A maker of factory equipment needs a floor-standing six-axis industrial robot arm to sell from its catalogue to machine shops and system builders. They will use it to load machine tools, turn heavy parts over and stack them, in two or three shifts a day. Part and gripper together weigh up to 50 kg, and they often hang well away from the wrist.

About 800 arms a year are planned. This is a middle-priced product: cost counts, but a stopped production line costs the user more. A worn wrist must therefore come off on site as one unit, with ordinary tools.

The arm works in dusty halls with splashing coolant, at 5 to 45 °C. The maker's existing control cabinet feeds it with three-phase 200 V servo power. Users also need a 12-core signal line and air at 6 bar, in 8 mm tube, carried inside the arm past its third axis. Tools bolt to a standard flange, ISO 9409-1-80-6-M8.

| Need | Target or limit |
|---|---|
| Payload | 50 kg |
| Reach, axis 1 to wrist centre | 2,046 mm |
| Load moment on axes 4 / 5 / 6 | 196 / 196 / 127 N m |
| Top speed, axes 1–3 / 4–5 / 6 | 170 / 250 / 350 °/s |
| Travel, axes 1 / 2 / 3 | 360° / at least 200° / at least 230° |
| Travel, axis 5 / axes 4 and 6 | at least 220° / at least 600° |
| Repeatability | ±0.1 mm |
| Mass | at most 620 kg |
| Floor area of the base, with its sockets | at most 750 x 550 mm |
| Protection | IP54 |
| End stops, axes 1–3 | catch full load at full speed |

# The design

**What 50 kg at full stretch asks**

1. **Load cases.** A moment of 196 N m from 490 N puts the load's centre 0.40 m beyond the wrist centre. I estimate 116 kg for the lower arm, 66 for the elbow with its motors, 26 for the forearm and 12 for the wrist. With everything level, the shoulder holds 9.81 x (116 x 0.40 + 66 x 0.87 + 26 x 1.37 + 12 x 1.92 + 50 x 2.30) = 2,720 N m. The elbow holds 9.81 x (26 x 0.50 + 12 x 1.05 + 50 x 1.43) = 950 N m.

2. **Link lengths.** The shoulder stands 145 mm in front of the swivel axis. The lower arm is 870 mm long. The forearm axis lies 110 above the elbow and runs 1,025 to the wrist centre. Reach is 145 + 870 + √(1,025² + 110²) = 2,046 mm. The 145 adds reach without adding to the shoulder's lever.

**Where the motors go**

3. **Elbow driven at the elbow.** A parallel link from a motor at the shoulder would take 32 kg of motor and reducer off the elbow, worth 32 x 9.81 x 0.87 = 273 N m. But such a link passes its dead centre within half a turn, and 230° is asked. Motor 3 therefore sits on its own axis. The shoulder's drive carries the load unaided, so I leave out a balancer too.

4. **Wrist motors above the elbow.** Three 4 kg motors at the wrist would add 12 x 9.81 x 1.03 = 121 N m to the shoulder, over a third of its margin. Their power cables would also have to follow the roll axis through more than a turn. With the motors above the elbow, only shafts enter the forearm.

**Six drives**

5. **Torque and speed.** All reducers are cycloidal units with their own main bearings. Rated torque is motor torque times ratio, less 15 to 26% for losses, and never more than the reducer bears.

| Axis | Motor | Ratio | Rated / needed, N m | Motor speed at top speed |
|---|---|---|---|---|
| 1 | 4 kW | 110 | 1,960 / no gravity | 3,120 of 4,000 rpm |
| 2 | 4 kW | 141 | 3,050 / 2,720 | 3,995 of 4,000 |
| 3 | 2 kW | 156 | 1,260 / 950 | 4,420 of 4,500 |
| 4 | 1 kW | 106.9 | 260 / 196 | 4,453 of 5,000 |
| 5 | 1 kW | 106.9 | 250 / 196 | 4,453 of 5,000 |
| 6 | 1 kW | 69 | 165 / 127 | 4,025 of 5,000 |

   The 160-size reducer of the elbow bears 1,600 N m and would be overloaded at the shoulder, which gets the 320 size. Motor 1 stands beside the swivel axis and drives through a 25:79 gear pair, because a motor on the axis would block the cables.

**Two shafts in one forearm**

6. **Bend and flange drives.** A 32 mm tube turns the bend axis through a mitre pair. A 12 mm shaft inside it drives the flange through two mitre pairs and a spur pair across the bend axis. Held only at the tube's ends, over 835 mm, the inner shaft would whirl at about 2,100 rpm. Two needle bearings deep in the tube cut the span to 541 mm. Even counted as simply supported, it then whirls at 5,000 rpm, above its 4,025.

7. **Warmth.** Both shafts are located at the wrist, next to their mitre gears. Over 775 mm and 40 K, aluminium outgrows steel by 0.34 mm. The tube's rear bearing has 1.5 mm to slide, and a bellows coupling is to take up the inner shaft.

8. **Wrist exchange.** The wrist sits on a 66 mm spigot and is held by four M10 screws from outside. They lean 8° outward, so a straight tool clears the forearm.

**Iron below the elbow, aluminium beyond it**

9. **Castings.** Base, turret and lower arm are ductile iron. The lower arm is a box about 192 x 114 mm with walls of 9 to 11 mm and a section modulus near 270 cm³, so the shoulder's peak of 7,800 N m gives 29 MPa. Aluminium in the same section would bend about 2.4 times as far. From the elbow on, each kilogram hangs far out from the shoulder, so those castings are A356. The payload puts about 10 MPa in the forearm's thin end.

10. **A split elbow.** The gear case is separate from the elbow housing, so that a mill reaches its rear. It bears on a side face and on a keel, which together make a box. The price is two pairs of seats held within 0.035 to 0.045 mm and gauged.

**Cables and air through three joints**

11. **Swivel.** The lines twist in one straight run on the axis, 525 mm free between the rubber discs that grip them: 180° / 0.525 m = 343° a metre. The cable is ordered for 360. A loop round the base would be gentler, but it would need room outside the casting.

12. **Shoulder and elbow.** Five lines pass beside each axis and lie in a slack loop inside the lower arm. There they bend and do not twist. Dry joints would let coolant in to them, so the ducts' feet and covers, the hub covers' seats on the ducts and the arm's hatch are bedded in liquid gasket. It also fills the hatch's cast seat, on which a flat gasket could leak. Where the arm turns past the hub covers, greased felt closes the gap.

**Stopping the arm**

13. **Swivel stop.** A fixed block could not leave a full turn. A pin under the deck therefore pushes a slider along a track in the base and is caught 2° past half a turn either way. A soft steel tube then folds: 48 kN x 58 mm = 2.8 kJ, against an estimated 2.7 kJ in the moving arm. That counts no push from motor 1.

14. **Shoulder and elbow stops.** Dogs on the lower arm meet polyurethane buffers on steel blocks. The shoulder's peak torque puts 7,800 / 0.206 = 38 kN on one; whether buffer and block hold that is to be worked out. They do not absorb a full-speed crash.

**Making 800 a year**

- Large housings: sand cast, drafted by about 1 to 2°, with 2 to 6 mm left on most machined faces. Die-casting tools for eleven aluminium shapes would not pay at this volume.
- Spur gears: 16MnCr5, turned, hobbed, case-hardened and ground.
- Shafts, sleeve and tool flange: turned; running seats are ground, or the bar is bought ground.
- Sheet covers and brackets: laser-cut, bent where needed.
- Bought: motors with brakes and encoders, reducers, mitre gears, bearings, seals, connectors and most cable clamps.

**Putting it together**

1. Fit reducer 1 with its cable sleeve into the base, then the stop slider, centre gear and turret.
2. Add motor 1, the shoulder drive, its stops and the lower arm.
3. Build the elbow drive on a bench and hang it on the arm.
4. Put the shafts into the forearm from its front. Join forearm, gear case and wrist motors, then bolt the set to the elbow.
5. Build the wrist on a bench and slide it onto the spigot.
6. Draw in the harness with the connector plate. Clamp it at the swivel's zero with 4 mm of slack.
7. Close the covers, with liquid gasket under the outlet plate, the ducts, their covers, the hub covers and the arm's hatch. Fill the gear rooms with grease, and zero the encoders at the zero marks.

In service the wrist comes off by its four screws, and the encoder battery comes out with a small lid at the rear. Crashed stops are renewed; for the swivel's, the turret has to be lifted off.

**Check against the brief**

The changes named in this table are not yet in the model: it still has the polyurethane buffers at shoulder and elbow, the swivel's present tubes, the hood's unsealed edge, all three openings into the hood and the motors listed above.

| Target | Verdict |
|---|---|
| Payload and wrist moments | Drive torques met by calculation; the shoulder has 11% of its rating left. Tilting loads on the reducers' bearings, and the life of reducers and gears in three shifts, are to be worked out and tested |
| Reach | Met, 2,046 mm |
| Top speeds | All six motors can turn that fast. Missed with 50 kg at full reach: the shoulder would need 2,720 x 2.97 / 0.85 = 9.5 kW from a 4 kW motor, and the elbow 950 x 2.97 / 0.85 = 3.3 kW from a 2 kW one. At full moment the bend axis would need 196 x 4.36 / 0.74 = 1.2 kW from a 1 kW motor, and axes 4 and 6 slightly over 1 kW too. The controller slows them. Question to the buyer: is that enough, or are larger motors wanted at shoulder, elbow and wrist, at more cost and weight, with larger amplifiers in the cabinet and thicker cables through the swivel? |
| Travel | Met: 360°, 225°, 260°; axis 5 250°; axes 4 and 6 720° |
| Repeatability | To be tested; the swivel's gear play of 0.2 mm alone is 0.12 mm at the wrist centre, and may have to shrink |
| Mass | Met, 550 of 620 kg |
| Floor area | Met, 646 x 456 of 750 x 550 mm |
| IP54 | Missed at the hood and at the elbow duct's foot. The motors are IP65, the gear rooms are sealed, and the ducts, the arm's hatch and the outlet plate are bedded in liquid gasket, but the hood's edge has no seal. Before test and release it must be sealed, and three openings closed: the hood's wide gap beside motor 3, where that motor's cables leave; the one where five lines cross from the elbow's duct into the hood, which leaves the duct's foot open too; and an 8 mm tooling hole through the elbow housing, which needs a plug. Still to be worked out are a seal against the motor plate and the elbow drum, and cable entries that let the hood come off for service. Then the whole arm is to be tested, with the felt round the hub covers |
| End stops | Swivel missed if motor 1 drives on: over the 18° of folding even its rated torque adds 1,960 x 0.31 = 0.6 kJ, with 0.1 kJ to spare. A tube strong enough for the motor's peak torque too, or a sure power cut, is needed, then a crash test. Shoulder and elbow missed. Before release their buffers must give way to stops that absorb a crash with full load at full speed, and these must be crash-tested. The longer stroke may cost some of the 25° and 30° of travel to spare |
| 5 to 45 °C | Tube growth met, 0.34 of 1.5 mm. The coupling's allowed stretch, and motor 2's torque at 45 °C, as servo motors are mostly rated at 40, must be checked with their makers; the rest to be tested |
| Wrist exchange | Four screws free it from outside; whether a new wrist's mitre gears mesh without fresh shims is to be tested |
| Flange, 200 V, air and signals | Met: six M8 on 80 mm, 200 V motors, 8 mm air tube; the signal line to be ordered with 12 cores |
| Cost | Not costed; quotes for 800 a year and the buyer's target price are needed |

The harness is the other weak spot. Its twist margin is 5%, and all three joints need a cycle test. A swivel crash that folds the stop fully winds the lines to 200° / 0.525 m = 381° a metre, past their rating. They need a cable rated for that, or 200 / 360 = 0.56 m of free run, and are inspected afterwards.

design.py (build123d, millimetres) builds the pieces and their assembly, and ends with product, the parts list, where each made piece names the folder of its shop programs. Part 1 of 6:

FILE: design.py
"""Six-axis industrial robot arm: 50 kg payload, 2046 mm reach, three wrist motors behind the elbow."""

import collections
import functools
import math
from typing import NamedTuple

from build123d import *


# ---------------------------------------------------------------- axes and pose
SHOULDER_X, SHOULDER_Z = 145, 540  # axis 2 from axis 1 and from the floor
ARM_LENGTH = 870  # axis 2 to axis 3
ROLL_RISE = 110  # axis 3 up to axis 4
FOREARM_LENGTH = 1025  # axis 3 to the wrist centre
HAND_LENGTH = 175  # wrist centre to the tool face
LEAN, DIP, BEND = -1, 9, 90  # lower arm from upright, forearm below level, hand below the forearm

FLOOR = Location()
ARM = Location((SHOULDER_X, 0, SHOULDER_Z), (0, LEAN, 0))
ELBOW = ARM * Location((0, 0, ARM_LENGTH), (0, DIP - LEAN, 0))
ROLL = ELBOW * Location((0, 0, ROLL_RISE))
WRIST = ROLL * Location((FOREARM_LENGTH, 0, 0))
HAND = WRIST * Location((0, 0, 0), (0, BEND, 0))

# ---------------------------------------------------------------- shop standards
STOCK, RIDGE_STOCK, GATE_STOCK = 3, 4.5, 6  # left on castings: where they are machined, across a parting, where a gate was cut off
DRAFT, BLEND = 1.5, 4  # of castings: degrees, and the radius where two walls meet
SLIP = 0.03  # clearance of a pilot or a keyed seat, off the shaft
WIDE_FIT = 0.07  # a seat over 200 across is milled to the middle of H9, round an h7 pilot
PRESS, SHAFT_PRESS = 0.02, 0.01  # interference of a gear's hub, a pin's shank or a needle cup, and of a bearing's inner ring; outer rings slide in their seats
SHIM = 0.5  # behind a mitre gear, chosen to set its mesh
THICK = 3  # of sheet covers
GASKET, GASKET_FITTED = 1.5, 1.2  # flat gaskets, as cut and as screwed down
SPONGE, SPONGE_FITTED = 3, 2  # the connector plate's gasket, of soft closed-cell EPDM
SUPPORT_RING = (6.4, 12)  # steel washers in that gasket's holes, on which the plate's screws tighten
GRIP = 0.5  # a rubber hole is so much smaller than its cable
LEAD = 0.6  # lead-in of bores and spigots
PIN_COLLAR, COLLAR_RECESS = (1.5, 1.5), (2, 1.8)  # wider than the pin by, and high: a collar keeps a diamond pin from walking out of a casting
EDGE = 0.3  # cut edges that a hand can meet are broken by so much: on the machine, or with a scraper where they lie on curved cast skin or beside a wall. It isn't drawn
BACKLASH = 0.1  # taken off each gear's teeth
DRILL_POINT = 140
WAYS = {"+X": (1, 0, 0), "-X": (-1, 0, 0), "+Y": (0, 1, 0), "-Y": (0, -1, 0), "+Z": (0, 0, 1), "-Z": (0, 0, -1)}


class Thread(NamedTuple):
    pitch: float
    clear: float  # clearance hole
    head: float  # ISO 4762
    key: float
    sink: float  # counterbore


METRIC = {3: Thread(0.5, 3.4, 5.5, 2.5, 6.5), 4: Thread(0.7, 4.5, 7, 3, 8), 5: Thread(0.8, 5.5, 8.5, 4, 10), 6: Thread(1, 6.6, 10, 5, 11), 8: Thread(1.25, 9, 13, 6, 15),
          10: Thread(1.5, 11, 16, 8, 18), 12: Thread(1.75, 13.5, 18, 10, 20), 16: Thread(2, 17.5, 24, 14, 26), 20: Thread(2.5, 22, 30, 17, 38)}


class ORing(NamedTuple):
    """Its groove squeezes it by a fifth, and it fills three quarters of the groove."""
    bore: float
    cord: float

    @property
    def deep(self):
        return 0.8 * self.cord

    @property
    def wide(self):
        return 1.3 * self.cord


def polar(radius, angle, at=(0, 0)):
    return (at[0] + radius * math.cos(math.radians(angle)), at[1] + radius * math.sin(math.radians(angle)))


def ring(circle, count, start=0, at=(0, 0)):
    """Places evenly spaced on a bolt circle."""
    return [polar(circle / 2, start + 360 * k / count, at) for k in range(count)]


def grid(width, height, at=(0, 0)):
    """The four corners of a rectangle, anticlockwise."""
    return [(at[0] + u * width / 2, at[1] + v * height / 2) for u, v in ((1, -1), (1, 1), (-1, 1), (-1, -1))]


def turn(points, angle, at=(0, 0)):
    """Places turned about the origin, then shifted; a corner radius stays with its place."""
    c, s = math.cos(math.radians(angle)), math.sin(math.radians(angle))
    return [(at[0] + p[0] * c - p[1] * s, at[1] + p[0] * s + p[1] * c, *p[2:]) for p in points]


def rounds(width, height, radius, at=(0, 0)):
    """The corner circles of a rounded rectangle."""
    return [(*p, radius) for p in grid(width - 2 * radius, height - 2 * radius, at)]


def corners(width, height, radius, at=(0, 0)):
    """The corners of a rounded rectangle, each with its radius."""
    return [(*p, radius) for p in grid(width, height, at)]


class Side(NamedTuple):
    """A face square to an axis: the way it looks and its level. Places on it are (x, y), (x, z) or (y, z)."""
    way: str
    level: float

    def down(self, depth):
        return Side(self.way, self.level - depth * sum(WAYS[self.way]))

    def back(self):
        return Side({"+": "-", "-": "+"}[self.way[0]] + self.way[1], self.level)

    def point(self, u=0, v=0):
        return Vector({"X": (self.level, u, v), "Y": (u, self.level, v), "Z": (u, v, self.level)}[self.way[1]])

    def at(self, u=0, v=0, angle=0):
        """Where a piece stands on the face, its x turned from u toward v."""
        return Plane(self.point(u, v), self.point(*polar(1, angle)) - self.point(), WAYS[self.way]).location

    def plane(self):
        return Plane(self.point(), self.point(1, 0) - self.point(), WAYS[{"X": "+X", "Y": "-Y", "Z": "+Z"}[self.way[1]]])


def top(level):
    return Side("+Z", level)


# ---------------------------------------------------------------- machined features
class Flat(NamedTuple):
    """An open face: the stock above it goes, inside a round (d) or a rectangle (width, height); fit: it gets a finishing pass."""
    name: str
    side: Side
    size: object
    at: tuple = (0, 0)
    stock: float = STOCK
    hole: float = 0  # open in the middle
    fit: bool = False


class Bore(NamedTuple):
    """A round seat or recess; cored: what is open already; island: a spigot that stays in it."""
    name: str
    side: Side
    d: float
    depth: float
    at: tuple = (0, 0)
    cored: float = 0
    fit: bool = False
    island: float = 0


class Pocket(NamedTuple):
    """A window or recess round the given circles (u, v, radius); rim: only so much of it is metal; frame: of a slanted one; fit: its floor gets a finishing pass."""
    name: str
    side: Side
    circles: list
    depth: float
    rim: float = 0
    frame: Location = FLOOR
    fit: bool = False


class Groove(NamedTuple):
    """An undercut in a bore, from the side's level down."""
    name: str
    side: Side
    d: float
    width: float
    bore: float
    at: tuple = (0, 0)


class Track(NamedTuple):
    """A round-ended slot about the origin: the radius of its middle, and the angles of its ends' centres."""
    name: str
    side: Side
    radius: float
    width: float
    start: float
    end: float
    depth: float


class Lead(NamedTuple):
    """The lead-in of a bore that is cut from the other side."""
    name: str
    side: Side
    d: float
    at: tuple = (0, 0)


class Spots(NamedTuple):
    """Seats for screw heads, cut by a flat drill."""
    name: str
    side: Side
    at: list
    d: float
    depth: float


class Holes(NamedTuple):
    """Drilled holes; tapped if they have a pitch; sink: (d, depth) of a counterbore, cone: d of a countersink; on: how deep the drill runs on; frame: of a slanted hole."""
    name: str
    side: Side
    at: list
    d: float
    depth: float
    pitch: float = 0
    reamed: bool = False
    through: bool = False
    sink: tuple = None
    cone: float = 0
    on: float = 0
    frame: Location = FLOOR
    point: float = DRILL_POINT

    @property
    def drill(self):
        return round(20 * (self.d - self.pitch - 0.2 * self.reamed)) / 20

    @property
    def drilled(self):
        """Depth of the drill's full diameter."""
        return self.on or self.depth + (0 if self.through else 2 * self.pitch + self.reamed)


def tapped(name, side, at, m, depth, through=False, pitch=0, sink=None):
    return Holes(name, side, at, m, depth, pitch or METRIC[m].pitch, through=through, sink=sink)


def clearance(name, side, at, m, depth, sunk=0, wide=0):
    return Holes(name, side, at, METRIC[m].clear, depth, through=True, sink=(wide or METRIC[m].sink, sunk) if sunk else None)


def reamed(name, side, at, d, depth, through=False, to_floor=False):
    return Holes(name, side, at, d, depth, reamed=True, through=through, on=depth * to_floor)


def pin_seat(name, side, at, d, depth, to_floor=False):
    """For a diamond pin with a collar, which lies in a recess under the other piece."""
    return reamed(name, side, at, d, depth, to_floor=to_floor)._replace(sink=(d + COLLAR_RECESS[0], COLLAR_RECESS[1]))


def grease_port(name, side, at, depth, spot=0):
    """M10 x 1 for a nipple or a taper plug."""
    return tapped(name, side, [at], 10, depth, through=True, pitch=1, sink=(16, spot) if spot else None)


def zero_mark(side, *at, frame=FLOOR):
    """An axis is at its zero when the dimples on the two sides of its joint are in line"""
    return Holes("zero mark", side, list(at), 3, 2, frame=frame, point=118)


# ---------------------------------------------------------------- sketches and solids that the pieces share
def outline(points):
    """A sketch through (u, v) or (u, v, corner radius)."""
    with BuildSketch() as shape:
        Polygon(*[p[:2] for p in points], align=None)
        for p in points:
            if len(p) > 2 and p[2]:
                fillet(shape.vertices().sort_by_distance((*p[:2], 0))[0], p[2])
    face = shape.sketch.face()
    return face if face.normal_at().Z > 0 else -face


def tangents(circles):
    """For circles in anticlockwise order: the angle at which the outer tangent leaves each for the next."""
    return [math.degrees(math.atan2(b[1] - a[1], b[0] - a[0]) - math.acos((a[2] - b[2]) / math.dist(a[:2], b[:2]))) for a, b in zip(circles, circles[1:] + circles[:1])]


def hull(circles, inset=0):
    """A sketch stretched round circles (u, v, radius), given anticlockwise."""
    angles = tangents(circles)
    with BuildSketch() as shape:
        with BuildLine():
            for c, following, start, end in zip(circles, circles[1:] + circles[:1], angles[-1:] + angles[:-1], angles):
                CenterArc(c[:2], c[2] - inset, start, (end - start) % 360)
                Line(polar(c[2] - inset, end, c), polar(following[2] - inset, end, following))
        make_face()
    return shape.sketch.face()


def curved_slot(track):
    with BuildSketch() as shape:
        with BuildLine() as middle:
            CenterArc((0, 0), track.radius, track.start, track.end - track.start)
        SlotArc(middle.edge(), track.width)
    return shape.sketch.face()


def slab(shape, side, height, draft=0, edge=0):
    """A sketch drawn up from a side, with draft, its far edge rounded."""
    with BuildPart() as solid:
        extrude(side.plane() * shape, height, dir=WAYS[side.way], taper=draft)
        if edge:
            fillet(solid.faces().sort_by(Axis((0, 0, 0), WAYS[side.way]))[-1].edges(), edge)
    return solid.part


def turned(profile, axis="Z", at=(0, 0)):
    """A profile of (radius, level) or (radius, level, corner radius) revolved about an axis through a place."""
    place = Plane(Side("+" + axis, 0).at(*at))
    with BuildPart() as solid:
        revolve(Plane(place.origin, place.x_dir, -place.y_dir) * outline(profile), Axis(place.origin, place.z_dir))
    return solid.part


def stepped(steps, start=0, bore=0, edge=LEAD):
    """The profile of a round piece from its (diameter, level reached), with both ends chamfered."""
    levels = [start] + [z for _, z in steps]
    outer = [p for (d, z), low in zip(steps, levels) for p in ((d / 2, low), (d / 2, z))]
    (r0, z0), (r1, z1), r = outer[0], outer[-1], bore / 2
    inner = [(r + edge, z1), (r, z1 - edge), (r, z0 + edge), (r + edge, z0)] if bore else [(0, z1), (0, z0)]
    return [(r0 - edge, z0), (r0, z0 + edge), *outer[1:-1], (r1, z1 - edge), (r1 - edge, z1), *inner]


def cutter(cut):
    """The room that one hole, bore or groove takes, below z = 0."""
    r = cut.d / 2
    if isinstance(cut, Groove):
        return turned([(0, 0), (r, 0), (r, -cut.width), (0, -cut.width)])
    if isinstance(cut, Lead):
        return turned([(0, 0), (r + LEAD, 0), (r - 1, -LEAD - 1), (0, -LEAD - 1)])
    if isinstance(cut, Spots):
        return turned([(0, 0), (r, 0), (r, -cut.depth), (0, -cut.depth)])
    if isinstance(cut, Bore):
        if cut.island:
            s = cut.island / 2
            return turned([(s - LEAD, 0), (r, 0), (r, -cut.depth), (s, -cut.depth), (s, -LEAD)])
        return turned([(0, 0), *([(r + LEAD, 0), (r, -LEAD)] if cut.fit else [(r, 0)]), (r, -cut.depth), (0, -cut.depth)])
    mouth = [(cut.sink[0] / 2, 0), (cut.sink[0] / 2, -cut.sink[1]), (r, -cut.sink[1])] if cut.sink else [(cut.cone / 2, 0), (r, r - cut.cone / 2)] if cut.cone else [(r, 0)]
    core = cut.drill / 2
    tip = cut.drilled + core / math.tan(math.radians(cut.point / 2))
    end = [(0, -cut.depth)] if cut.through else [(core, -cut.depth), (core, -cut.drilled), (0, -tip)] if cut.drilled > cut.depth and core < r else [(0, -tip)]
    return turned([(0, 0), *mouth, (r, -cut.depth), *end])


def machine(cuts):
    """Takes faces, seats, pockets and holes out of the piece that is being built."""
    for cut in cuts:
        if isinstance(cut, Flat):
            with BuildSketch(cut.side.plane()) as area:
                with Locations(cut.at):
                    Rectangle(*cut.size) if isinstance(cut.size, tuple) else Circle(cut.size / 2)
            extrude(area.sketch, cut.stock + 1, dir=WAYS[cut.side.way], mode=Mode.SUBTRACT)
        elif isinstance(cut, Pocket):
            add(cut.frame * slab(hull(cut.circles), cut.side.back(), cut.depth), mode=Mode.SUBTRACT)
        elif isinstance(cut, Track):
            add(slab(curved_slot(cut), cut.side.back(), cut.depth), mode=Mode.SUBTRACT)
        else:
            room, frame = cutter(cut), cut.frame if isinstance(cut, Holes) else FLOOR
            with Locations(*[frame * cut.side.at(*p) for p in (cut.at if isinstance(cut, (Holes, Spots)) else [cut.at])]):
                add(room, mode=Mode.SUBTRACT)


def machined(outside, core, cuts):
    """A casting: its outside, less its core, less what is machined away."""
    with BuildPart() as casting:
        add(outside)
        if core:
            add(core, mode=Mode.SUBTRACT)
        machine(cuts)
    return casting.part


# ---------------------------------------------------------------- bought drives: sizes of the classes
class Plug(NamedTuple):
    """A round motor connector: its thread and the socket's height; the plug's nut, its length to the cable, its nose, and the level of an angled one's arm."""
    thread: float
    pitch: float
    socket: float
    nut: float
    length: float
    nose: float
    arm: float


M17, M23, M40 = Plug(17, 1, 10, 22, 36, 14, 20), Plug(23, 1, 12, 27, 36, 20, 23), Plug(40, 1.5, 16, 46, 60, 30, 36)
SHELL_17 = Plug(23.8, 1.27, 12, 34, 44, 20, 26)  # circular plastic connector, 15/16-20 UNEF


class Motor(NamedTuple):
    """AC servo. Its face lies on z = 0, its short shaft points to -z through a seal; stator, brake and encoder follow each other."""
    title: str
    square: float
    flange: float
    pilot: float
    circle: float
    screw: int
    shaft: float
    shaft_length: float
    shoulder: float
    stator: float
    brake: float
    encoder: float
    cap: float  # the encoder's diameter
    sockets: float  # from the axis
    power: Plug
    signal: Plug  # always another size, so the two can't be swapped
    end_screw: int
    seal: ORing  # in its face, round the pilot
    kg: float

    def holes(self, at=(0, 0)):
        return ring(self.circle, 4, 45, at)

    @property
    def on_cap(self):
        return self.sockets < self.cap / 2

    @property
    def socket_level(self):
        return self.stator + self.brake + self.encoder * self.on_cap

    @property
    def connectors(self):
        """Power and encoder: the place along x, and the size."""
        return (-self.sockets, self.power), (self.sockets, self.signal)

    def plugs(self, face, power_angle=0, encoder_angle=0):
        """Where the power plug and the encoder plug stand."""
        return [face * Location((x, 0, self.socket_level), (0, 0, angle)) for (x, _), angle in zip(self.connectors, (power_angle, encoder_angle))]


LARGE = Motor("AC servo motor 4 kW, 200 V, 25.5 N m, 70 at peak, to 4000 rpm, IP65, with 24 V brake of 35 N m and absolute encoder", 180, 18, 114.3, 200, 12, 32, 60, 6, 215, 75, 65, 72, 64, M40, M23, 10, ORing(124, 3), 27)
MEDIUM = Motor("AC servo motor 2 kW, 200 V, 9.55 N m, 28.6 at peak, to 4500 rpm, IP65, with 24 V brake of 13 N m and absolute encoder", 130, 12, 110, 145, 8, 24, 55, 6, 130, 55, 45, 110, 28, M40, M23, 8, ORing(116, 3), 10)
SMALL = Motor("AC servo motor 1 kW, 200 V, 3.18 N m, 9.55 at peak, to 5000 rpm, IP65, with 24 V brake of 3.8 N m and absolute encoder", 80, 10, 70, 90, 6, 19, 45, 3, 125, 45, 35, 72, 17, M23, M17, 6, ORing(73, 1.5), 4)
MOTOR_PILOT = 3  # its height
KEYS = {12: (4, 2.5, 1.8), 17: (5, 3, 2.3), 19: (6, 3.5, 2.8), 24: (8, 4, 3.3), 28: (8, 3.1, 2.2), 30: (8, 3.1, 2.2), 32: (10, 5, 3.3)}  # DIN 6885, the low form on the bend tube: width, depth in the shaft, depth in the hub


class Reducer(NamedTuple):
    """Cycloidal reducer with its own main bearings and output seal. Its flange seats on z = 0, the body reaches back behind it, the output looks toward +z."""
    title: str
    ratio: float
    flange: float
    thick: float
    circle: float
    count: int
    screw: int
    body: float
    back: float
    front: float
    output: float
    face: float
    out_circle: float
    out_count: int
    out_screw: int
    seal: ORing  # on the pilot of its case
    face_seal: ORing  # in the face of its output
    kg: float

    def case_holes(self, at=(0, 0)):
        return ring(self.circle, self.count, 180 / self.count, at)

    def out_holes(self, at=(0, 0)):
        return ring(self.out_circle, self.out_count, 180 / self.out_count, at)

    def dowel(self, at=(0, 0)):
        return [polar(self.out_circle / 2, 0, at)]


SWIVEL_RV = Reducer("cycloidal reducer, hollow unit 200, 34.86 to 1, 1960 N m", 34.86, 347, 30, 324, 16, 12, 300, 42, 52, 280, 60, 250, 8, 16, ORing(294, 3), ORing(220, 3), 56)
SHOULDER_RV = Reducer("cycloidal reducer, unit 320, 141 to 1, 3136 N m", 141, 325, 35, 304, 16, 12, 284, 45, 68, 240, 80, 124, 12, 16, ORing(278, 3), ORing(76, 3), 46)
ELBOW_RV = Reducer("cycloidal reducer, unit 160, 156 to 1, 1600 N m", 156, 238, 25, 216, 16, 10, 190, 54, 38, 160, 50, 124, 12, 12, ORing(184, 3), ORing(76, 3), 22)
ROLL_RV = Reducer("cycloidal reducer, hollow unit 40, 57 to 1, 400 N m", 57, 206, 14, 190, 12, 6, 176, 40, 27, 168, 30, 152, 12, 8, ORing(172, 2), None, 11)
WRIST_RV = Reducer("cycloidal reducer, compact unit 140, through bolts, 57 to 1, 268 N m", 57, 140, 20, 128, 8, 6, 116, 14, 34, 100, 36, 82, 12, 8, ORing(112, 2), ORing(93, 1.5), 4.2)
TWIST_RV = WRIST_RV._replace(title="cycloidal reducer, compact unit 140, closed output, 69 to 1, 268 N m", ratio=69, out_circle=66, out_screw=6, face_seal=None)
WRIST_RV_PILOT, WRIST_RV_RECESS, WRIST_RV_SINK, WRIST_INPUT = 68, 50, (14, 7.5), 24
WRIST_RV_WAY, SWIVEL_RV_WAY = polar(28.5, 90), polar(90, 270)  # for grease, through the carriers
PILOT_SEAL_AT, PORT_SEAL = 6, ORing(12, 2.5)  # a pilot's O-ring from the flange; the ring round the shoulder's grease way
ROLL_RV_RECESS, ROLL_INPUT, ROLL_INPUT_BORE, ROLL_INPUT_CIRCLE, ROLL_INPUT_OUT = 130, 68, 46, 58, 8
ROLL_RV_WAY, ROLL_RV_OUTLET, ROLL_PORT_SEAL = polar(52, 90), polar(ROLL_RV.out_circle / 2, 270), ORing(10, 1.5)  # grease crosses reducer 4 and leaves by the forearm's flange
TWIST_RV_WAY, TWIST_RV_ROOM, TWIST_RV_FLOOR = polar(19, 90), (46, 3.5), 3.5  # it crosses reducer 6 to a room behind its output, and leaves by the middle of the tool flange

# ---------------------------------------------------------------- base
FOOT, FOOT_THICK, FOOT_CORNER, SOLE_STOCK = 456, 32, 28, 4
FOOT_HOLES = grid(400, 394) + grid(320, 394)
TOOLING = 8  # holes by which the large castings are held on the mill
FOOT_TOOLING, LEDGE_TOOLING = grid(240, 416), ring(336, 4, 45)
BASE_R, BASE_TOP, BASE_WALL, BASE_TAPER = 218, 203, 20, 4
BASE_REAR = -383
BOX_WIDE, BOX_TOP, BOX_WALL, BOX_FRONT = 344, 135, 13, -100
HUMP_WIDE, HUMP_TOP = 256, 190
SWIVEL_SEAT, SWIVEL_LEDGE, SWIVEL_RECESS = 160, 32, 356
PAN_R, PAN_LOW, PAN_FLOOR, PAN_SEAL, DRAIN_Z, DRAIN_RIB = 161, 88, 100, (70, 85, 8), 106, 26  # closes the swivel's grease room below
BOX_FLOOR, SILL, HARNESS_WAY = 10, 22, (200, 105)
FLOOR_COVER_D, FLOOR_COVER_Z, FLOOR_COVER_HOLES = 422, 8, ring(410, 8, 22.5)
# A tough pin under the deck pushes a slider to either end of its track, so the swivel is caught 2 degrees past half a turn each way. There a soft steel tube in the
# slider's nose folds up: 58 mm at about 48 kN take the 2.7 kJ of arm, rotor and 50 kg at full reach and speed in another 18 degrees
STOP_PIN, STOP_PIN_HEAD, STOP_PIN_Z, STOP_PIN_R, STOP_PIN_ANGLE = (24, 50), (28, 4), 187, 190, 35
SLIDER_WIDE, SLIDER_HALF, SLIDER_TRAVEL, SLIDER_PLAY, SLIDER_Z, SLIDER_HIGH = 28, 8, 18, 0.1, 155, 50
CRUSH_TUBE, CRUSH_WALL, CRUSH_LENGTH, CRUSH_Z, CRUSH_SOCKET = 20, 2.5, 100, 17, (20.2, 10)
CRUSH_ROOT = SLIDER_WIDE / 2 - SLIDER_PLAY - CRUSH_SOCKET[1]  # a tube lies on the chord from the centre of the slider's nose to that of the track's round end
CRUSH_ARC = 2 * math.degrees(math.asin((CRUSH_ROOT + CRUSH_LENGTH - math.sqrt(SLIDER_WIDE ** 2 - CRUSH_TUBE ** 2) / 2) / (2 * STOP_PIN_R)))
SLIDER_NOSES = [top(CRUSH_Z).at(*polar(STOP_PIN_R, way * SLIDER_HALF), way * (SLIDER_HALF + 90 + CRUSH_ARC / 2)) for way in (-1, 1)]
SLIDER_SOCKETS = [Holes("tube socket", Side("+X", CRUSH_ROOT + CRUSH_SOCKET[1]), [(0, 0)], *CRUSH_SOCKET, frame=nose, point=180) for nose in SLIDER_NOSES]
SLIDER_TRACK = Track("slider's track", top(BASE_TOP), STOP_PIN_R, SLIDER_WIDE, *[STOP_PIN_ANGLE + 180 + way * (SLIDER_HALF + CRUSH_ARC + SLIDER_TRAVEL) for way in (-1, 1)], BASE_TOP - SLIDER_Z)
SLIDER = Track("slider", top(SLIDER_HIGH), STOP_PIN_R, SLIDER_WIDE - 2 * SLIDER_PLAY, -SLIDER_HALF, SLIDER_HALF, SLIDER_HIGH)
PANEL_Z, PANEL, PANEL_WINDOW, PANEL_THICK = 66, (320, 120), (276, 82), 4
PANEL_IN = BASE_REAR - SPONGE_FITTED
PANEL_HOLES = grid(300, 102, (0, PANEL_Z)) + [(0, PANEL_Z - 51), (0, PANEL_Z + 51)]
INDEX_X, INDEX_HOLES_APART, INDEX_FOOT, INDEX_Z = -236, 20, 10, 202  # zero mark
INDEX_HOLES = [(INDEX_X - INDEX_FOOT, y) for y in (-INDEX_HOLES_APART / 2, INDEX_HOLES_APART / 2)]
INDEX_SEAT = HUMP_TOP - 2

BASE_JIG = [Holes("foot", top(FOOT_THICK), FOOT_TOOLING, TOOLING, FOOT_THICK + SOLE_STOCK + 1, through=True),
            Holes("ledge", top(SWIVEL_SEAT + STOCK), LEDGE_TOOLING, TOOLING, SWIVEL_LEDGE + STOCK + 1, through=True)]
BASE_CUTS = [
    Flat("sole", Side("-Z", 0), (620, 470), (-80, 0), SOLE_STOCK, hole=2 * (BASE_R - BASE_WALL)),
    Bore("floor cover seat", Side("-Z", 0), FLOOR_COVER_D + 2, FLOOR_COVER_Z, cored=2 * (BASE_R - BASE_WALL - STOCK)),
    tapped("floor cover screws", Side("-Z", FLOOR_COVER_Z), FLOOR_COVER_HOLES, 5, 10),
    Flat("rim", top(BASE_TOP), 2 * BASE_R, stock=GATE_STOCK, hole=SWIVEL_RECESS - 2 * STOCK),
    Bore("reducer recess", top(BASE_TOP), SWIVEL_RECESS, BASE_TOP - SWIVEL_SEAT, cored=SWIVEL_RV.body - 2 * STOCK),
    Bore("way for the stop pin", top(BASE_TOP), 2 * STOP_PIN_R + SLIDER_WIDE - 2, BASE_TOP - STOP_PIN_Z + 3, cored=SWIVEL_RECESS),
    SLIDER_TRACK,
    Bore("reducer seat", top(SWIVEL_SEAT), SWIVEL_RV.body + WIDE_FIT, SWIVEL_RV.back + 1, cored=SWIVEL_RV.body - 2 * STOCK, fit=True),
    Bore("seal seat", top(PAN_FLOOR), PAN_SEAL[1], PAN_SEAL[2], cored=PAN_SEAL[0] - 2, fit=True),
    Bore("way for the sleeve", top(PAN_FLOOR - PAN_SEAL[2]), PAN_SEAL[0] + 4, PAN_FLOOR - PAN_SEAL[2] - PAN_LOW + 1, cored=PAN_SEAL[0] - 2),
    tapped("reducer screws", top(SWIVEL_SEAT), SWIVEL_RV.case_holes(), SWIVEL_RV.screw, 23),
    clearance("floor bolts", top(FOOT_THICK + 1), FOOT_HOLES, 20, FOOT_THICK + 1, 2.5, 34),
    Pocket("zero mark seat", top(HUMP_TOP + 1), rounds(36, 52, 7, (INDEX_X - INDEX_FOOT + 3, 0)), HUMP_TOP + 1 - INDEX_SEAT),
    tapped("zero mark screws", top(INDEX_SEAT), INDEX_HOLES, 5, BOX_WALL, through=True),
    Flat("panel face", Side("-X", BASE_REAR), (360, 150), (0, 65), 5),
]
DRAIN = Side("+Y", BASE_R - BASE_TAPER / 2)
PANEL_JIG = [tapped("panel screws", Side("-X", BASE_REAR), PANEL_HOLES, 6, BOX_WALL + 2, through=True),
             Holes("swivel grease drain", DRAIN, [(0, DRAIN_Z)], 10, 11, 1, on=DRAIN.level - SWIVEL_RV.output / 2)]

# ---------------------------------------------------------------- turret
DECK_R, DECK_LOW, DECK_RIM, DECK_TOP, DECK_BOSS = 230, 207, 234, 281, 172
DECK_SEAT = SWIVEL_SEAT + SWIVEL_RV.face
SWIVEL_MODULE, SWIVEL_PINION, SWIVEL_GEAR, SWIVEL_FACE = 2.5, 25, 79, 22
SWIVEL_ANGLE = 110  # where motor 1 stands on the deck
SWIVEL_MOTOR = polar(SWIVEL_MODULE * (SWIVEL_PINION + SWIVEL_GEAR) / 2, SWIVEL_ANGLE)
SWIVEL_MOTOR_Z, SWIVEL_GEAR_Z, SWIVEL_ROOM, SWIVEL_ROOM_TOP = 303, 230, 212, 255
PINION_POCKET, PINION_FLOOR, PINION_POCKET_TOP = 74, DECK_SEAT + 8, 272  # milled from the motor's pilot; the deck's O-ring seals under its floor
SWIVEL_BOLTS = [polar(SWIVEL_RV.out_circle / 2, angle) for angle in (0, 15, 30, 60, 175, 190, 270, 285)]  # from above, where motor 1 and the upright leave room
SWIVEL_DOWEL, SWIVEL_SINK = [polar(SWIVEL_RV.out_circle / 2, 225)], 9
SWIVEL_INPUT, SWIVEL_INPUT_BORE, SWIVEL_INPUT_CIRCLE = 124, 74, 108
SLEEVE, SLEEVE_BORE, SLEEVE_FLANGE, SLEEVE_CIRCLE, SLEEVE_THICK = 70, 58, 110, 94, 8
CENTRE_BEARING, CENTRE_BEARING_Z = (85, 110, 13), SWIVEL_ROOM_TOP  # 6817
CENTRE_FLOAT = 1  # end room over its outer ring, because the reducer locates the centre gear
CENTRE_SEAT_TOP = CENTRE_BEARING_Z + CENTRE_BEARING[2] + CENTRE_FLOAT
DRUM_R, DRUM_BACK, DRUM_FACE, DRUM_MOTOR, WEB_FACE, WEB_BACK, NECK_BACK = 175, 124, -100, -25, -96, -72, -45
SHOULDER, DRUM_FLOOR = (SHOULDER_X, SHOULDER_Z), DRUM_FACE + SHOULDER_RV.back + 2.5
NECK = [(-10, DECK_RIM - 9), (200, DECK_RIM - 9), (186, 300, 120), (232, 410), SHOULDER, (-10, SHOULDER_Z)]
LUG_REAR, LUG_TOP, LUG_LOW = -186, 576, 462
LUG = [(LUG_REAR, LUG_TOP + 2, 8), (LUG_REAR, LUG_LOW + 38, 15), (LUG_REAR + 62, LUG_LOW, 15), (20, LUG_LOW), (20, LUG_TOP + 2)]
WEB_REAR = -172
WEB = [(WEB_REAR, DECK_RIM - 9), (0, DECK_RIM - 9), (0, LUG_LOW + 50), (WEB_REAR, LUG_LOW + 50)]
EYE, FRONT_EYE, FRONT_EYE_Z, EYE_BOSS = (-160, -70), (255, -35), 700, (44, 45)  # a two-leg sling takes the robot either side of its centre of gravity
GUSSET_X, GUSSET_THICK = 66, 26

# ---------------------------------------------------------------- end stops of shoulder and elbow
STOP_BLOCK, STOP_BUFFER_Z, STOP_SINK, STOP_PAD = (64, 48, 46), 25.5, 20, (72, 56)  # along the radius, across, high
STOP_SCREWS, STOP_DOWELS, STOP_SCREW, STOP_THREAD, STOP_DOWEL = grid(40, 25), ring(25, 2, 90), 10, 22, 12  # spring dowels: both bear the blow, and they take up what their holes' pitches differ by
BUFFER_HIGH, BUFFER_STUD, SHOULDER_BUFFER, ELBOW_BUFFER = 20, 10, 50, 40
STOP_OFFSET, OVERRUN = STOP_BLOCK[1] / 2 + BUFFER_HIGH, 2  # a dog meets its buffer so many degrees past the range
SHOULDER_RANGE, ELBOW_RANGE, SHOULDER_STOP_Y = (-90, 135), (-180, 80), -121


class Dog(NamedTuple):
    """Cast on the lower arm, with radial flanks: its middle, half its length and angle, and the level of its top."""
    radius: float
    angle: float
    half_length: float
    half_angle: float
    level: float

    def corners(self, at):
        return [(*polar(self.radius + k * self.half_length, self.angle + way * self.half_angle, at), BLEND) for k, way in grid(2, 2)]


class Stop(NamedTuple):
    """A block whose buffer's face lies on the radius at that angle; way: +1 if the block stands anticlockwise of it."""
    radius: float
    angle: float
    way: int

    def places(self, points, at=(0, 0)):
        return turn(turn(points, 0, (self.radius, self.way * STOP_OFFSET)), self.angle, at)

    def on(self, side, at=(0, 0)):
        return side.at(*self.places([(0, 0)], at)[0], self.angle + 180 * (self.way > 0))

    def holes(self, side, at=(0, 0), through=False):
        return [tapped("stop screws", side, self.places(STOP_SCREWS, at), STOP_SCREW, STOP_THREAD, through), reamed("stop dowels", side, self.places(STOP_DOWELS, at), STOP_DOWEL, STOP_DOWEL + 1)]

    def mark(self, radius, y, at):
        """On the arm's hub of that radius, in line with the block's dimples."""
        return zero_mark(Side("+X", radius), (y, 0), frame=Location((at[0], 0, at[1]), (0, -self.angle - self.way * math.degrees(math.asin(STOP_OFFSET / radius)), 0)))


def stop_for(dog, turned_by):
    """The stop that meets a dog when this has turned so far, anticlockwise."""
    way = 1 if turned_by > 0 else -1
    return Stop(dog.radius, dog.angle + turned_by + way * (dog.half_angle + OVERRUN), way)


SHOULDER_DOG, ELBOW_DOG = Dog(206, 70, 28, 6, -126), Dog(170, 271, 26, 7, -134)
SHOULDER_STOPS, ELBOW_STOPS = [stop_for(SHOULDER_DOG, -end) for end in SHOULDER_RANGE], [stop_for(ELBOW_DOG, end) for end in ELBOW_RANGE]

# ---------------------------------------------------------------- cable ducts and their covers
TRAY_BACK, TRAY_FACE, COVER_TOP = -277, -285, -330
COVER_BEVEL, COVER_WALL, COVER_BOSS, COVER_SCREW_Y, COVER_SINK = 15, 5, 12, -297.5, 16
POST_WALL, POST_FLOOR, POST_WINDOW, HARNESS_WINDOW = 6, 12, (60, 56, 24), 58
CLAMP_AT, CLAMP_SCREWS = 185, 23
# A pad behind each tray carries the hub's round cover and the guide of the trunk's loop; their x points from the axis to the trunk's window
HUB_PAD_Y, HUB_PAD, HUB_WINDOW, GUIDE_SCREWS = -276, [(0, 0, 54), (68, 0, 22)], [(57, 0, 14), (68, 0, 16)], ring(42, 2, 90)
SHOULDER_SKEW, ELBOW_SKEW = 25, 10  # turn the guides off their bars, the shoulder's toward the middle of its joint's range


class Duct(NamedTuple):
    """A post, a tray and a cover that lead the harness to a joint's axis; places are (x, z) from that axis."""
    edge: list
    post: list
    root: float
    feet: list
    screws: list
    way_out: list
    clamp: list
    guide: float


def bar_end(radius, angle):
    """Two corners that round off a bar's end about the origin; the bar leaves toward the angle."""
    return turn([(-radius, radius, radius - 1), (-radius, -radius, radius - 1)], angle)


SHOULDER_BAR, SHOULDER_BAR_R, SHOULDER_POST, SHOULDER_FOOT = 212, 61, (-250, -188), (-300, -200, -250)
ELBOW_BAR, ELBOW_BAR_R, ELBOW_POST = 42, 60, 245


def bar_edge(x, across):
    """Where an edge of the shoulder's bar passes x."""
    return x * math.tan(math.radians(SHOULDER_BAR)) + across / math.cos(math.radians(SHOULDER_BAR - 180))


SHOULDER_DUCT = Duct(
    [*bar_end(SHOULDER_BAR_R, SHOULDER_BAR), (SHOULDER_FOOT[0], bar_edge(SHOULDER_FOOT[0], SHOULDER_BAR_R), 45), (SHOULDER_FOOT[0], SHOULDER_FOOT[2], 26),
     (SHOULDER_FOOT[1], SHOULDER_FOOT[2], 26), (SHOULDER_FOOT[1], bar_edge(SHOULDER_FOOT[1], -SHOULDER_BAR_R), 20)],
    rounds(90, 108, 26, SHOULDER_POST), DRUM_FACE, grid(46, 66, SHOULDER_POST),
    turn([(70, 49), (70, -49), (232, 49), (232, -49)], SHOULDER_BAR), rounds(*POST_WINDOW, SHOULDER_POST), turn([(CLAMP_AT, -CLAMP_SCREWS), (CLAMP_AT, CLAMP_SCREWS)], SHOULDER_BAR),
    SHOULDER_BAR + SHOULDER_SKEW)
SHOULDER_POST_AT = (SHOULDER_X + SHOULDER_POST[0], SHOULDER_Z + SHOULDER_POST[1])
BRACKET_FACE, BRACKET_BACK = -130, -108
ELBOW_POST_ROUNDS = turn([(15, -24, 26), (11, 24, 30), (-11, 24, 30), (-9, 0, 28)], 0, (ELBOW_POST, 0))  # cut back where the lower arm comes near
ELBOW_POST_FEET = turn([(-16, 33), (16, 33), (19, -31)], 0, (ELBOW_POST, 0))
ELBOW_DUCT = Duct(
    [*bar_end(ELBOW_BAR_R, ELBOW_BAR), *turn([(ELBOW_POST + 48, -ELBOW_BAR_R, 38), (ELBOW_POST + 48, ELBOW_BAR_R, 38)], ELBOW_BAR)],
    turn(ELBOW_POST_ROUNDS, ELBOW_BAR), BRACKET_FACE, turn(ELBOW_POST_FEET, ELBOW_BAR),
    turn([(72, 49), (72, -49), (204, 49), (204, -49)], ELBOW_BAR), turn([(ELBOW_POST - 50, 0, 24), (ELBOW_POST - 2, 0, 24)], ELBOW_BAR),
    turn([(CLAMP_AT, -CLAMP_SCREWS), (CLAMP_AT, CLAMP_SCREWS)], ELBOW_BAR), ELBOW_BAR + ELBOW_SKEW)
ELBOW_NOTCH = 40  # the harness leaves the elbow post at its root


def duct_cuts(duct, notch):
    return [
        Flat("cover face", Side("-Y", TRAY_FACE), *span(duct.edge), 2),
        tapped("cover and clamp screws", Side("-Y", TRAY_FACE), duct.screws + duct.clamp, 5, TRAY_BACK - TRAY_FACE + 1, through=True),
        Pocket("trunk's window", Side("-Y", TRAY_FACE), turn(HUB_WINDOW, duct.guide), HUB_PAD_Y - TRAY_FACE + 3),
        clearance("guide screws", Side("-Y", TRAY_FACE), turn(GUIDE_SCREWS, duct.guide), 6, HUB_PAD_Y - TRAY_FACE + 2),
        Spots("foot screw seats", Side("-Y", duct.root - POST_FLOOR - 2), duct.feet, METRIC[8].sink, 3),
        clearance("foot screws", Side("+Y", duct.root), duct.feet, 8, POST_FLOOR + 1),
        Flat("root", Side("+Y", duct.root), *span(duct.post, 40), 2),
        Pocket("way out", Side("+Y", duct.root), duct.way_out, notch),
        Pocket("hub pad", Side("+Y", HUB_PAD_Y + 2), turn(HUB_PAD, duct.guide), 2),
    ]


def cover_cuts(duct):
    return [Flat("joint face", Side("+Y", TRAY_FACE), *span(duct.edge), 2),
            clearance("screws", Side("-Y", COVER_TOP - 1), duct.screws, 5, TRAY_FACE - COVER_TOP + 1, COVER_SCREW_Y - COVER_TOP + 1, COVER_SINK)]


def span(points, margin=4):
    """Size and middle of the rectangle round some places."""
    us, vs = [p[0] for p in points], [p[1] for p in points]
    return (max(us) - min(us) + 2 * margin, max(vs) - min(vs) + 2 * margin), ((max(us) + min(us)) / 2, (max(vs) + min(vs)) / 2)


SHOULDER_DUCT_CUTS, ELBOW_DUCT_CUTS = duct_cuts(SHOULDER_DUCT, POST_FLOOR + 2), duct_cuts(ELBOW_DUCT, ELBOW_NOTCH)
SHOULDER_COVER_CUTS, ELBOW_COVER_CUTS = cover_cuts(SHOULDER_DUCT), cover_cuts(ELBOW_DUCT)

DECK_GREASE, DECK_OUTLET, DRUM_GREASE = polar(88, 170), polar(88, 200), polar(110, 90, SHOULDER)  # inlet, vent for the first fill, inlet
DECK_TOOLING = [polar(206, angle) for angle in (5, 60, 165, 275)]
DRUM_PORTS, WEB_PORTS = [(SHOULDER_X, -91), (SHOULDER_X, -59)], [(-84, 440), (-84, 376)]  # where the user's hoses are parked
TURRET_JIG = [Holes("deck", top(DECK_RIM + 8), DECK_TOOLING, TOOLING, DECK_RIM + 9 - DECK_LOW, through=True),
              zero_mark(Side("-X", -DECK_R - 1), (0, DECK_LOW + 5)),
              tapped("hose ports", Side("-X", WEB_REAR), WEB_PORTS, 10, 9, pitch=1),
              *[grease_port("swivel grease", top(DECK_TOP), at, DECK_TOP - SWIVEL_ROOM_TOP + STOCK + 1) for at in (DECK_GREASE, DECK_OUTLET)]]
TURRET_CUTS = [
    Bore("room for the reducer", Side("-Z", DECK_LOW), SWIVEL_RV.body + 8, 7, cored=SWIVEL_RV.output - 2 * STOCK),
    Bore("carrier seat", Side("-Z", DECK_LOW + 7), SWIVEL_RV.output + WIDE_FIT, DECK_SEAT - DECK_LOW - 7, cored=SWIVEL_ROOM - 2 * STOCK - 2, fit=True),
    Bore("gear room", Side("-Z", DECK_SEAT), SWIVEL_ROOM, SWIVEL_ROOM_TOP - STOCK - DECK_SEAT, cored=SWIVEL_ROOM - 2 * STOCK - 4),
    Bore("roof of the gear room", Side("-Z", SWIVEL_ROOM_TOP - STOCK), SWIVEL_ROOM, STOCK, cored=SLEEVE - 8),
    Bore("bearing seat", Side("-Z", SWIVEL_ROOM_TOP), CENTRE_BEARING[1], CENTRE_SEAT_TOP - SWIVEL_ROOM_TOP, cored=SLEEVE - 8, fit=True),
    Bore("bearing relief", Side("-Z", CENTRE_SEAT_TOP), CENTRE_BEARING[1] - 8, 2, cored=SLEEVE - 8),
    Bore("sleeve seat", Side("-Z", CENTRE_SEAT_TOP + 2), SLEEVE, 11, cored=SLEEVE - 8, fit=True),
    clearance("carrier bolts", Side("-Z", DECK_SEAT), SWIVEL_BOLTS, SWIVEL_RV.out_screw, DECK_TOP - SWIVEL_SINK - DECK_SEAT + 1),
    reamed("stop pin", Side("-Z", DECK_LOW), [polar(STOP_PIN_R, STOP_PIN_ANGLE)], STOP_PIN[0], DECK_RIM + 9 - DECK_LOW, through=True),
    reamed("carrier dowel", Side("-Z", DECK_SEAT), SWIVEL_DOWEL, 10, 16),
    Flat("motor 1 face", top(SWIVEL_MOTOR_Z), 244, SWIVEL_MOTOR, hole=LARGE.pilot - 2 * STOCK),
    Bore("motor 1 pilot", top(SWIVEL_MOTOR_Z), LARGE.pilot, MOTOR_PILOT + 2, SWIVEL_MOTOR, LARGE.pilot - 2 * STOCK, True),
    Bore("pinion's pocket", top(PINION_POCKET_TOP), PINION_POCKET, PINION_POCKET_TOP - PINION_FLOOR, SWIVEL_MOTOR),
    tapped("motor 1 screws", top(SWIVEL_MOTOR_Z), LARGE.holes(SWIVEL_MOTOR), LARGE.screw, 20),
    Spots("seat of the grease inlet", top(DECK_TOP + 1), [DECK_GREASE], 16, 2),
    Spots("seat of the stop pin's head", top(STOP_PIN_Z + STOP_PIN[1] + 14), [polar(STOP_PIN_R, STOP_PIN_ANGLE)], STOP_PIN_HEAD[0] + 1, 14),
    Spots("seats of the carrier bolts", top(DECK_TOP + 1), SWIVEL_BOLTS, 30, SWIVEL_SINK + 1),
    tapped("hose ports", top(SHOULDER_Z + DRUM_R), DRUM_PORTS, 10, 10, pitch=1, sink=(18, 1)),
    *[tapped("eye bolt", top(level + 2), [at], 16, 32, sink=(36, 2)) for at, level in ((EYE, LUG_TOP), (FRONT_EYE, FRONT_EYE_Z))],
    Flat("reducer 2 face", Side("-Y", DRUM_FACE), SHOULDER_RV.flange + 5, SHOULDER, hole=SHOULDER_RV.body - 2 * STOCK),
    Bore("reducer 2 seat", Side("-Y", DRUM_FACE), SHOULDER_RV.body + WIDE_FIT, SHOULDER_RV.back + 2, SHOULDER, SHOULDER_RV.body - 2 * STOCK, True),
    tapped("reducer 2 screws", Side("-Y", DRUM_FACE), SHOULDER_RV.case_holes(SHOULDER), SHOULDER_RV.screw, 23),
    Pocket("duct seat", Side("-Y", DRUM_FACE - STOCK), rounds(104, 122, 14, SHOULDER_POST_AT), STOCK),
    Bore("harness window", Side("-Y", DRUM_FACE), HARNESS_WINDOW, WEB_BACK - DRUM_FACE + 1, SHOULDER_POST_AT, HARNESS_WINDOW - 2 * STOCK, True),
    tapped("duct screws", Side("-Y", DRUM_FACE), turn(SHOULDER_DUCT.feet, 0, SHOULDER), 8, 16),
    *[Pocket("stop seat", Side("-Y", SHOULDER_STOP_Y - STOCK), stop.places(rounds(STOP_PAD[0] + 8, STOP_PAD[1] + 8, 11), SHOULDER), STOCK) for stop in SHOULDER_STOPS],
    *[cut for stop in SHOULDER_STOPS for cut in stop.holes(Side("-Y", SHOULDER_STOP_Y), SHOULDER)],
    Flat("gate", Side("+Y", DECK_R - 1), (64, 40), (0, DECK_LOW + 14), GATE_STOCK + 2),
    Flat("motor 2 face", Side("+Y", DRUM_MOTOR), 2 * DRUM_BACK + 24, SHOULDER, hole=LARGE.pilot - 2 * STOCK),
    Bore("motor 2 pilot", Side("-Y", DRUM_FLOOR), LARGE.pilot, DRUM_MOTOR - DRUM_FLOOR + 1, SHOULDER, LARGE.pilot - 2 * STOCK, True),
    Lead("motor 2 pilot", Side("+Y", DRUM_MOTOR), LARGE.pilot, SHOULDER),
    tapped("motor 2 screws", Side("+Y", DRUM_MOTOR), LARGE.holes(SHOULDER), LARGE.screw, 20),
    grease_port("shoulder grease inlet", Side("+Y", DRUM_MOTOR), DRUM_GREASE, DRUM_MOTOR - DRUM_FACE - SHOULDER_RV.back),
]

# ---------------------------------------------------------------- lower arm, from axis 2 up along z
ARM_SEAT = DRUM_FACE - SHOULDER_RV.face  # both hubs bear on their reducers here
ARM_PARTING, ARM_RIM, ARM_PLATE, ARM_FACE, ARM_WALL = -198, -172, -205, -272, 11
ARM_ROWS = [  # height, rear, front, outer face, inner face
    (30, -36, 104, -265, -184), (115, -46, 138, -270, -183), (225, -48, 146, -275, -182), (290, -48, 146, -276, -162), (572, -46, 146, -276, -162),
    (640, -46, 144, -274, -182), (700, -50, 140, -272, -182), (785, -68, 116, -268, -183), (850, -62, 70, -265, -184)]
ARM_SECTIONS = 22
ELBOW_AXIS = (0, ARM_LENGTH)
HUBS = (((0, 0), 161, 120, SHOULDER_RV), (ELBOW_AXIS, 120, 103, ELBOW_RV))  # place, radius at the reducer and at the face, reducer
HUB_OPENING, HUB_COVER, HUB_RECESS, HUB_BOLT_SEAT = 160, 180, 185, -203
FELT, FELT_FITTED = (6.5, 5), 4.2  # the greased strip on which a hub's cover runs in the arm: its section, and its thickness there
FELT_SEAT = HUB_PAD_Y + THICK + FELT_FITTED
NECK_BEADS = [[(-41, 112, 13), (-45, 170, 9)], [(-65, 789, 14), (-58, 745, 8)], [(90, 819, 14), (118, 785, 8)]]  # round off the corners that the trunk's loops pass
ARM_POCKET, ARM_POCKET_D, ARM_GREASE = polar(118, 51), 40, polar(108, 51)
HUB_PLUG = (12, 1.5, 10)  # on each axis, where a key reaches the motor's end screw
ELBOW_OUTLET, ELBOW_OUTLET_Y = top(ARM_LENGTH + HUBS[1][1]), -190  # the elbow's spent grease leaves by a drilling from the axis to the top of the hub
ARM_HATCH, ARM_HATCH_AT, ARM_HATCH_Y = (104, 200), (49, 430), -158
ARM_HATCH_HOLES = grid(86, 182, ARM_HATCH_AT)
ARM_CLAMP_Y, ARM_CLAMP_PAD = -258, (72, 28)  # behind the hatch
ARM_CLAMP_SCREWS = ring(2 * CLAMP_SCREWS, 2, 0, ARM_HATCH_AT)
ARM_DOGS = ((SHOULDER_DOG, (0, 0)), (ELBOW_DOG, ELBOW_AXIS))
ARM_LUG, ARM_LUG_R, ARM_MARK_Y = polar(170, 252, ELBOW_AXIS), 32, -180
ARM_TOOLING = [polar(146, 200), polar(146, 340), polar(110, 20, ELBOW_AXIS), polar(110, 160, ELBOW_AXIS)]
ARM_TOOLING_SEAT = -246  # two small bosses on the elbow's hub seat the holding screws

ARM_JIG = [Holes("hubs", Side("+Y", ARM_RIM), ARM_TOOLING, TOOLING, ARM_RIM - ARM_FACE + 1, through=True),
           Holes("elbow grease outlet", ELBOW_OUTLET, [(0, ELBOW_OUTLET_Y)], HUB_PLUG[0], 13, HUB_PLUG[1], on=HUBS[1][1] - 2),
           tapped("hub plugs", Side("-Y", ARM_PLATE), [hub[0] for hub in HUBS], HUB_PLUG[0], ARM_SEAT + STOCK - ARM_PLATE, through=True, pitch=HUB_PLUG[1]),
           tapped("hatch screws", Side("+Y", ARM_HATCH_Y), ARM_HATCH_HOLES, 5, ARM_WALL + 6, through=True),
           tapped("clamp screws", Side("+Y", ARM_CLAMP_Y), ARM_CLAMP_SCREWS, 5, 10),
           *[stop.mark(wide - 0.7, ARM_MARK_Y, at) for stop, (at, wide, _, _) in zip((SHOULDER_STOPS[1], ELBOW_STOPS[1]), HUBS)]]
ARM_CUTS = [
    *[cut for at, _, _, rv in HUBS for cut in (
        Bore("output seat", Side("+Y", ARM_RIM), rv.output + WIDE_FIT * (rv.output > 200), ARM_RIM - ARM_SEAT, at, fit=True),
        pin_seat("output dowel", Side("+Y", ARM_SEAT), rv.dowel(at), 8, 14),
        Bore("felt seat", Side("-Y", ARM_FACE - 1), HUB_RECESS, FELT_SEAT - ARM_FACE + 1, at, HUB_OPENING - 12),
        Bore("opening", Side("-Y", FELT_SEAT), HUB_OPENING, ARM_WALL, at, HUB_OPENING - 12),
        clearance("output screws", Side("-Y", ARM_PLATE - 1), rv.out_holes(at), rv.out_screw, ARM_SEAT - ARM_PLATE + 1, HUB_BOLT_SEAT - ARM_PLATE + 1))],
    Bore("pocket for the grease plug", Side("-Y", ARM_FACE - 1), ARM_POCKET_D, ARM_PLATE - ARM_FACE - 1, ARM_POCKET, ARM_POCKET_D - 2 * STOCK - 2),
    grease_port("grease outlet", Side("-Y", ARM_PLATE - 3), ARM_GREASE, ARM_SEAT - ARM_PLATE + 3, HUB_BOLT_SEAT - ARM_PLATE + 3),
]

# ---------------------------------------------------------------- elbow housing, from axis 3
ELBOW_R, ELBOW_PARTING, ELBOW_MOTOR, ELBOW_FLOOR = 128, -99, -45, BRACKET_FACE + ELBOW_RV.back + 2.5
BRACKET = [(30, -120), (185, -85, 26), (243, -22, 20), (243, 226, 26), (126, 226), (34, 210, 16), (22, 120)]
BRACKET_WINDOW = turn([(154, -12, 24), (154, 12, 24)], ELBOW_BAR)  # for the harness
# Under the gear case a rib as deep as the drum takes the case's keel; with the side screws the two make a box
HAUNCH, KEEL, KEEL_END, KEEL_SINK = [(60, -54), (212, -54, 12), (242, -22, 20), (242, -2, 8), (60, -2)], corners(48, 76, 8, (-25, -128)), 242, 38
KEEL_SCREWS, KEEL_BEVEL = [*[(x, z) for x in (162, 194) for z in (-15, -41)], (226, -15)], [(206, -60), (250, -60), (250, -13)]
SIDE_GAUGED, KEEL_GAUGED = (205, 0), (178, -28)  # side and keel bear together: in each piece both are finished in one clamping, and gauged here
HOUSING_BANDS, CASE_BANDS = (0.036, 0.045), (0.035, 0.035)  # the whole tolerance of the side's height and of the keel's
CASE_SCREWS = [(164, 45), (191, 45), (164, 75), (191, 75), (218, 75), (218, -75)]  # from axis 4; the gear case is a casting of its own so that the mill reaches its rear
CASE_DOWELS = [(218, -45), (170, 20)]
CASE_SCREW_SINK, PLATE_REAR, CASE_REAR = 10.5, 135, 147
HOOD_PLATE_SCREWS = [(PLATE_REAR + 5, z) for z in (45, 88)]  # on the far side
HOOD_INSIDE, HOOD_EAR_THICK, HOOD_EAR, HOOD_EAR_SCREWS = -100, 12, [(-165, 25, 15), (-100, 12, 20), (-80, 70, 20), (-150, 95, 15)], [(-165, 25), (-150, 95)]
BRACKET_HOLES, ELBOW_GREASE = [(-102, -25), (-102, 25)], polar(80, 270)

ELBOW_TOOLING, ELBOW_RECESS = [(-138, 52), (128, -76), (58, 124), (226, 116)], (22, 6)  # in the outer face, cast recesses take the heads of the holding screws
ELBOW_JIG = [Holes("tooling", Side("-Y", BRACKET_FACE + ELBOW_RECESS[1]), ELBOW_TOOLING[1:], TOOLING, ELBOW_PARTING - BRACKET_FACE - ELBOW_RECESS[1], through=True),
             Holes("tooling in the ear", Side("-Y", ELBOW_PARTING), ELBOW_TOOLING[:1], TOOLING, HOOD_EAR_THICK, through=True)]
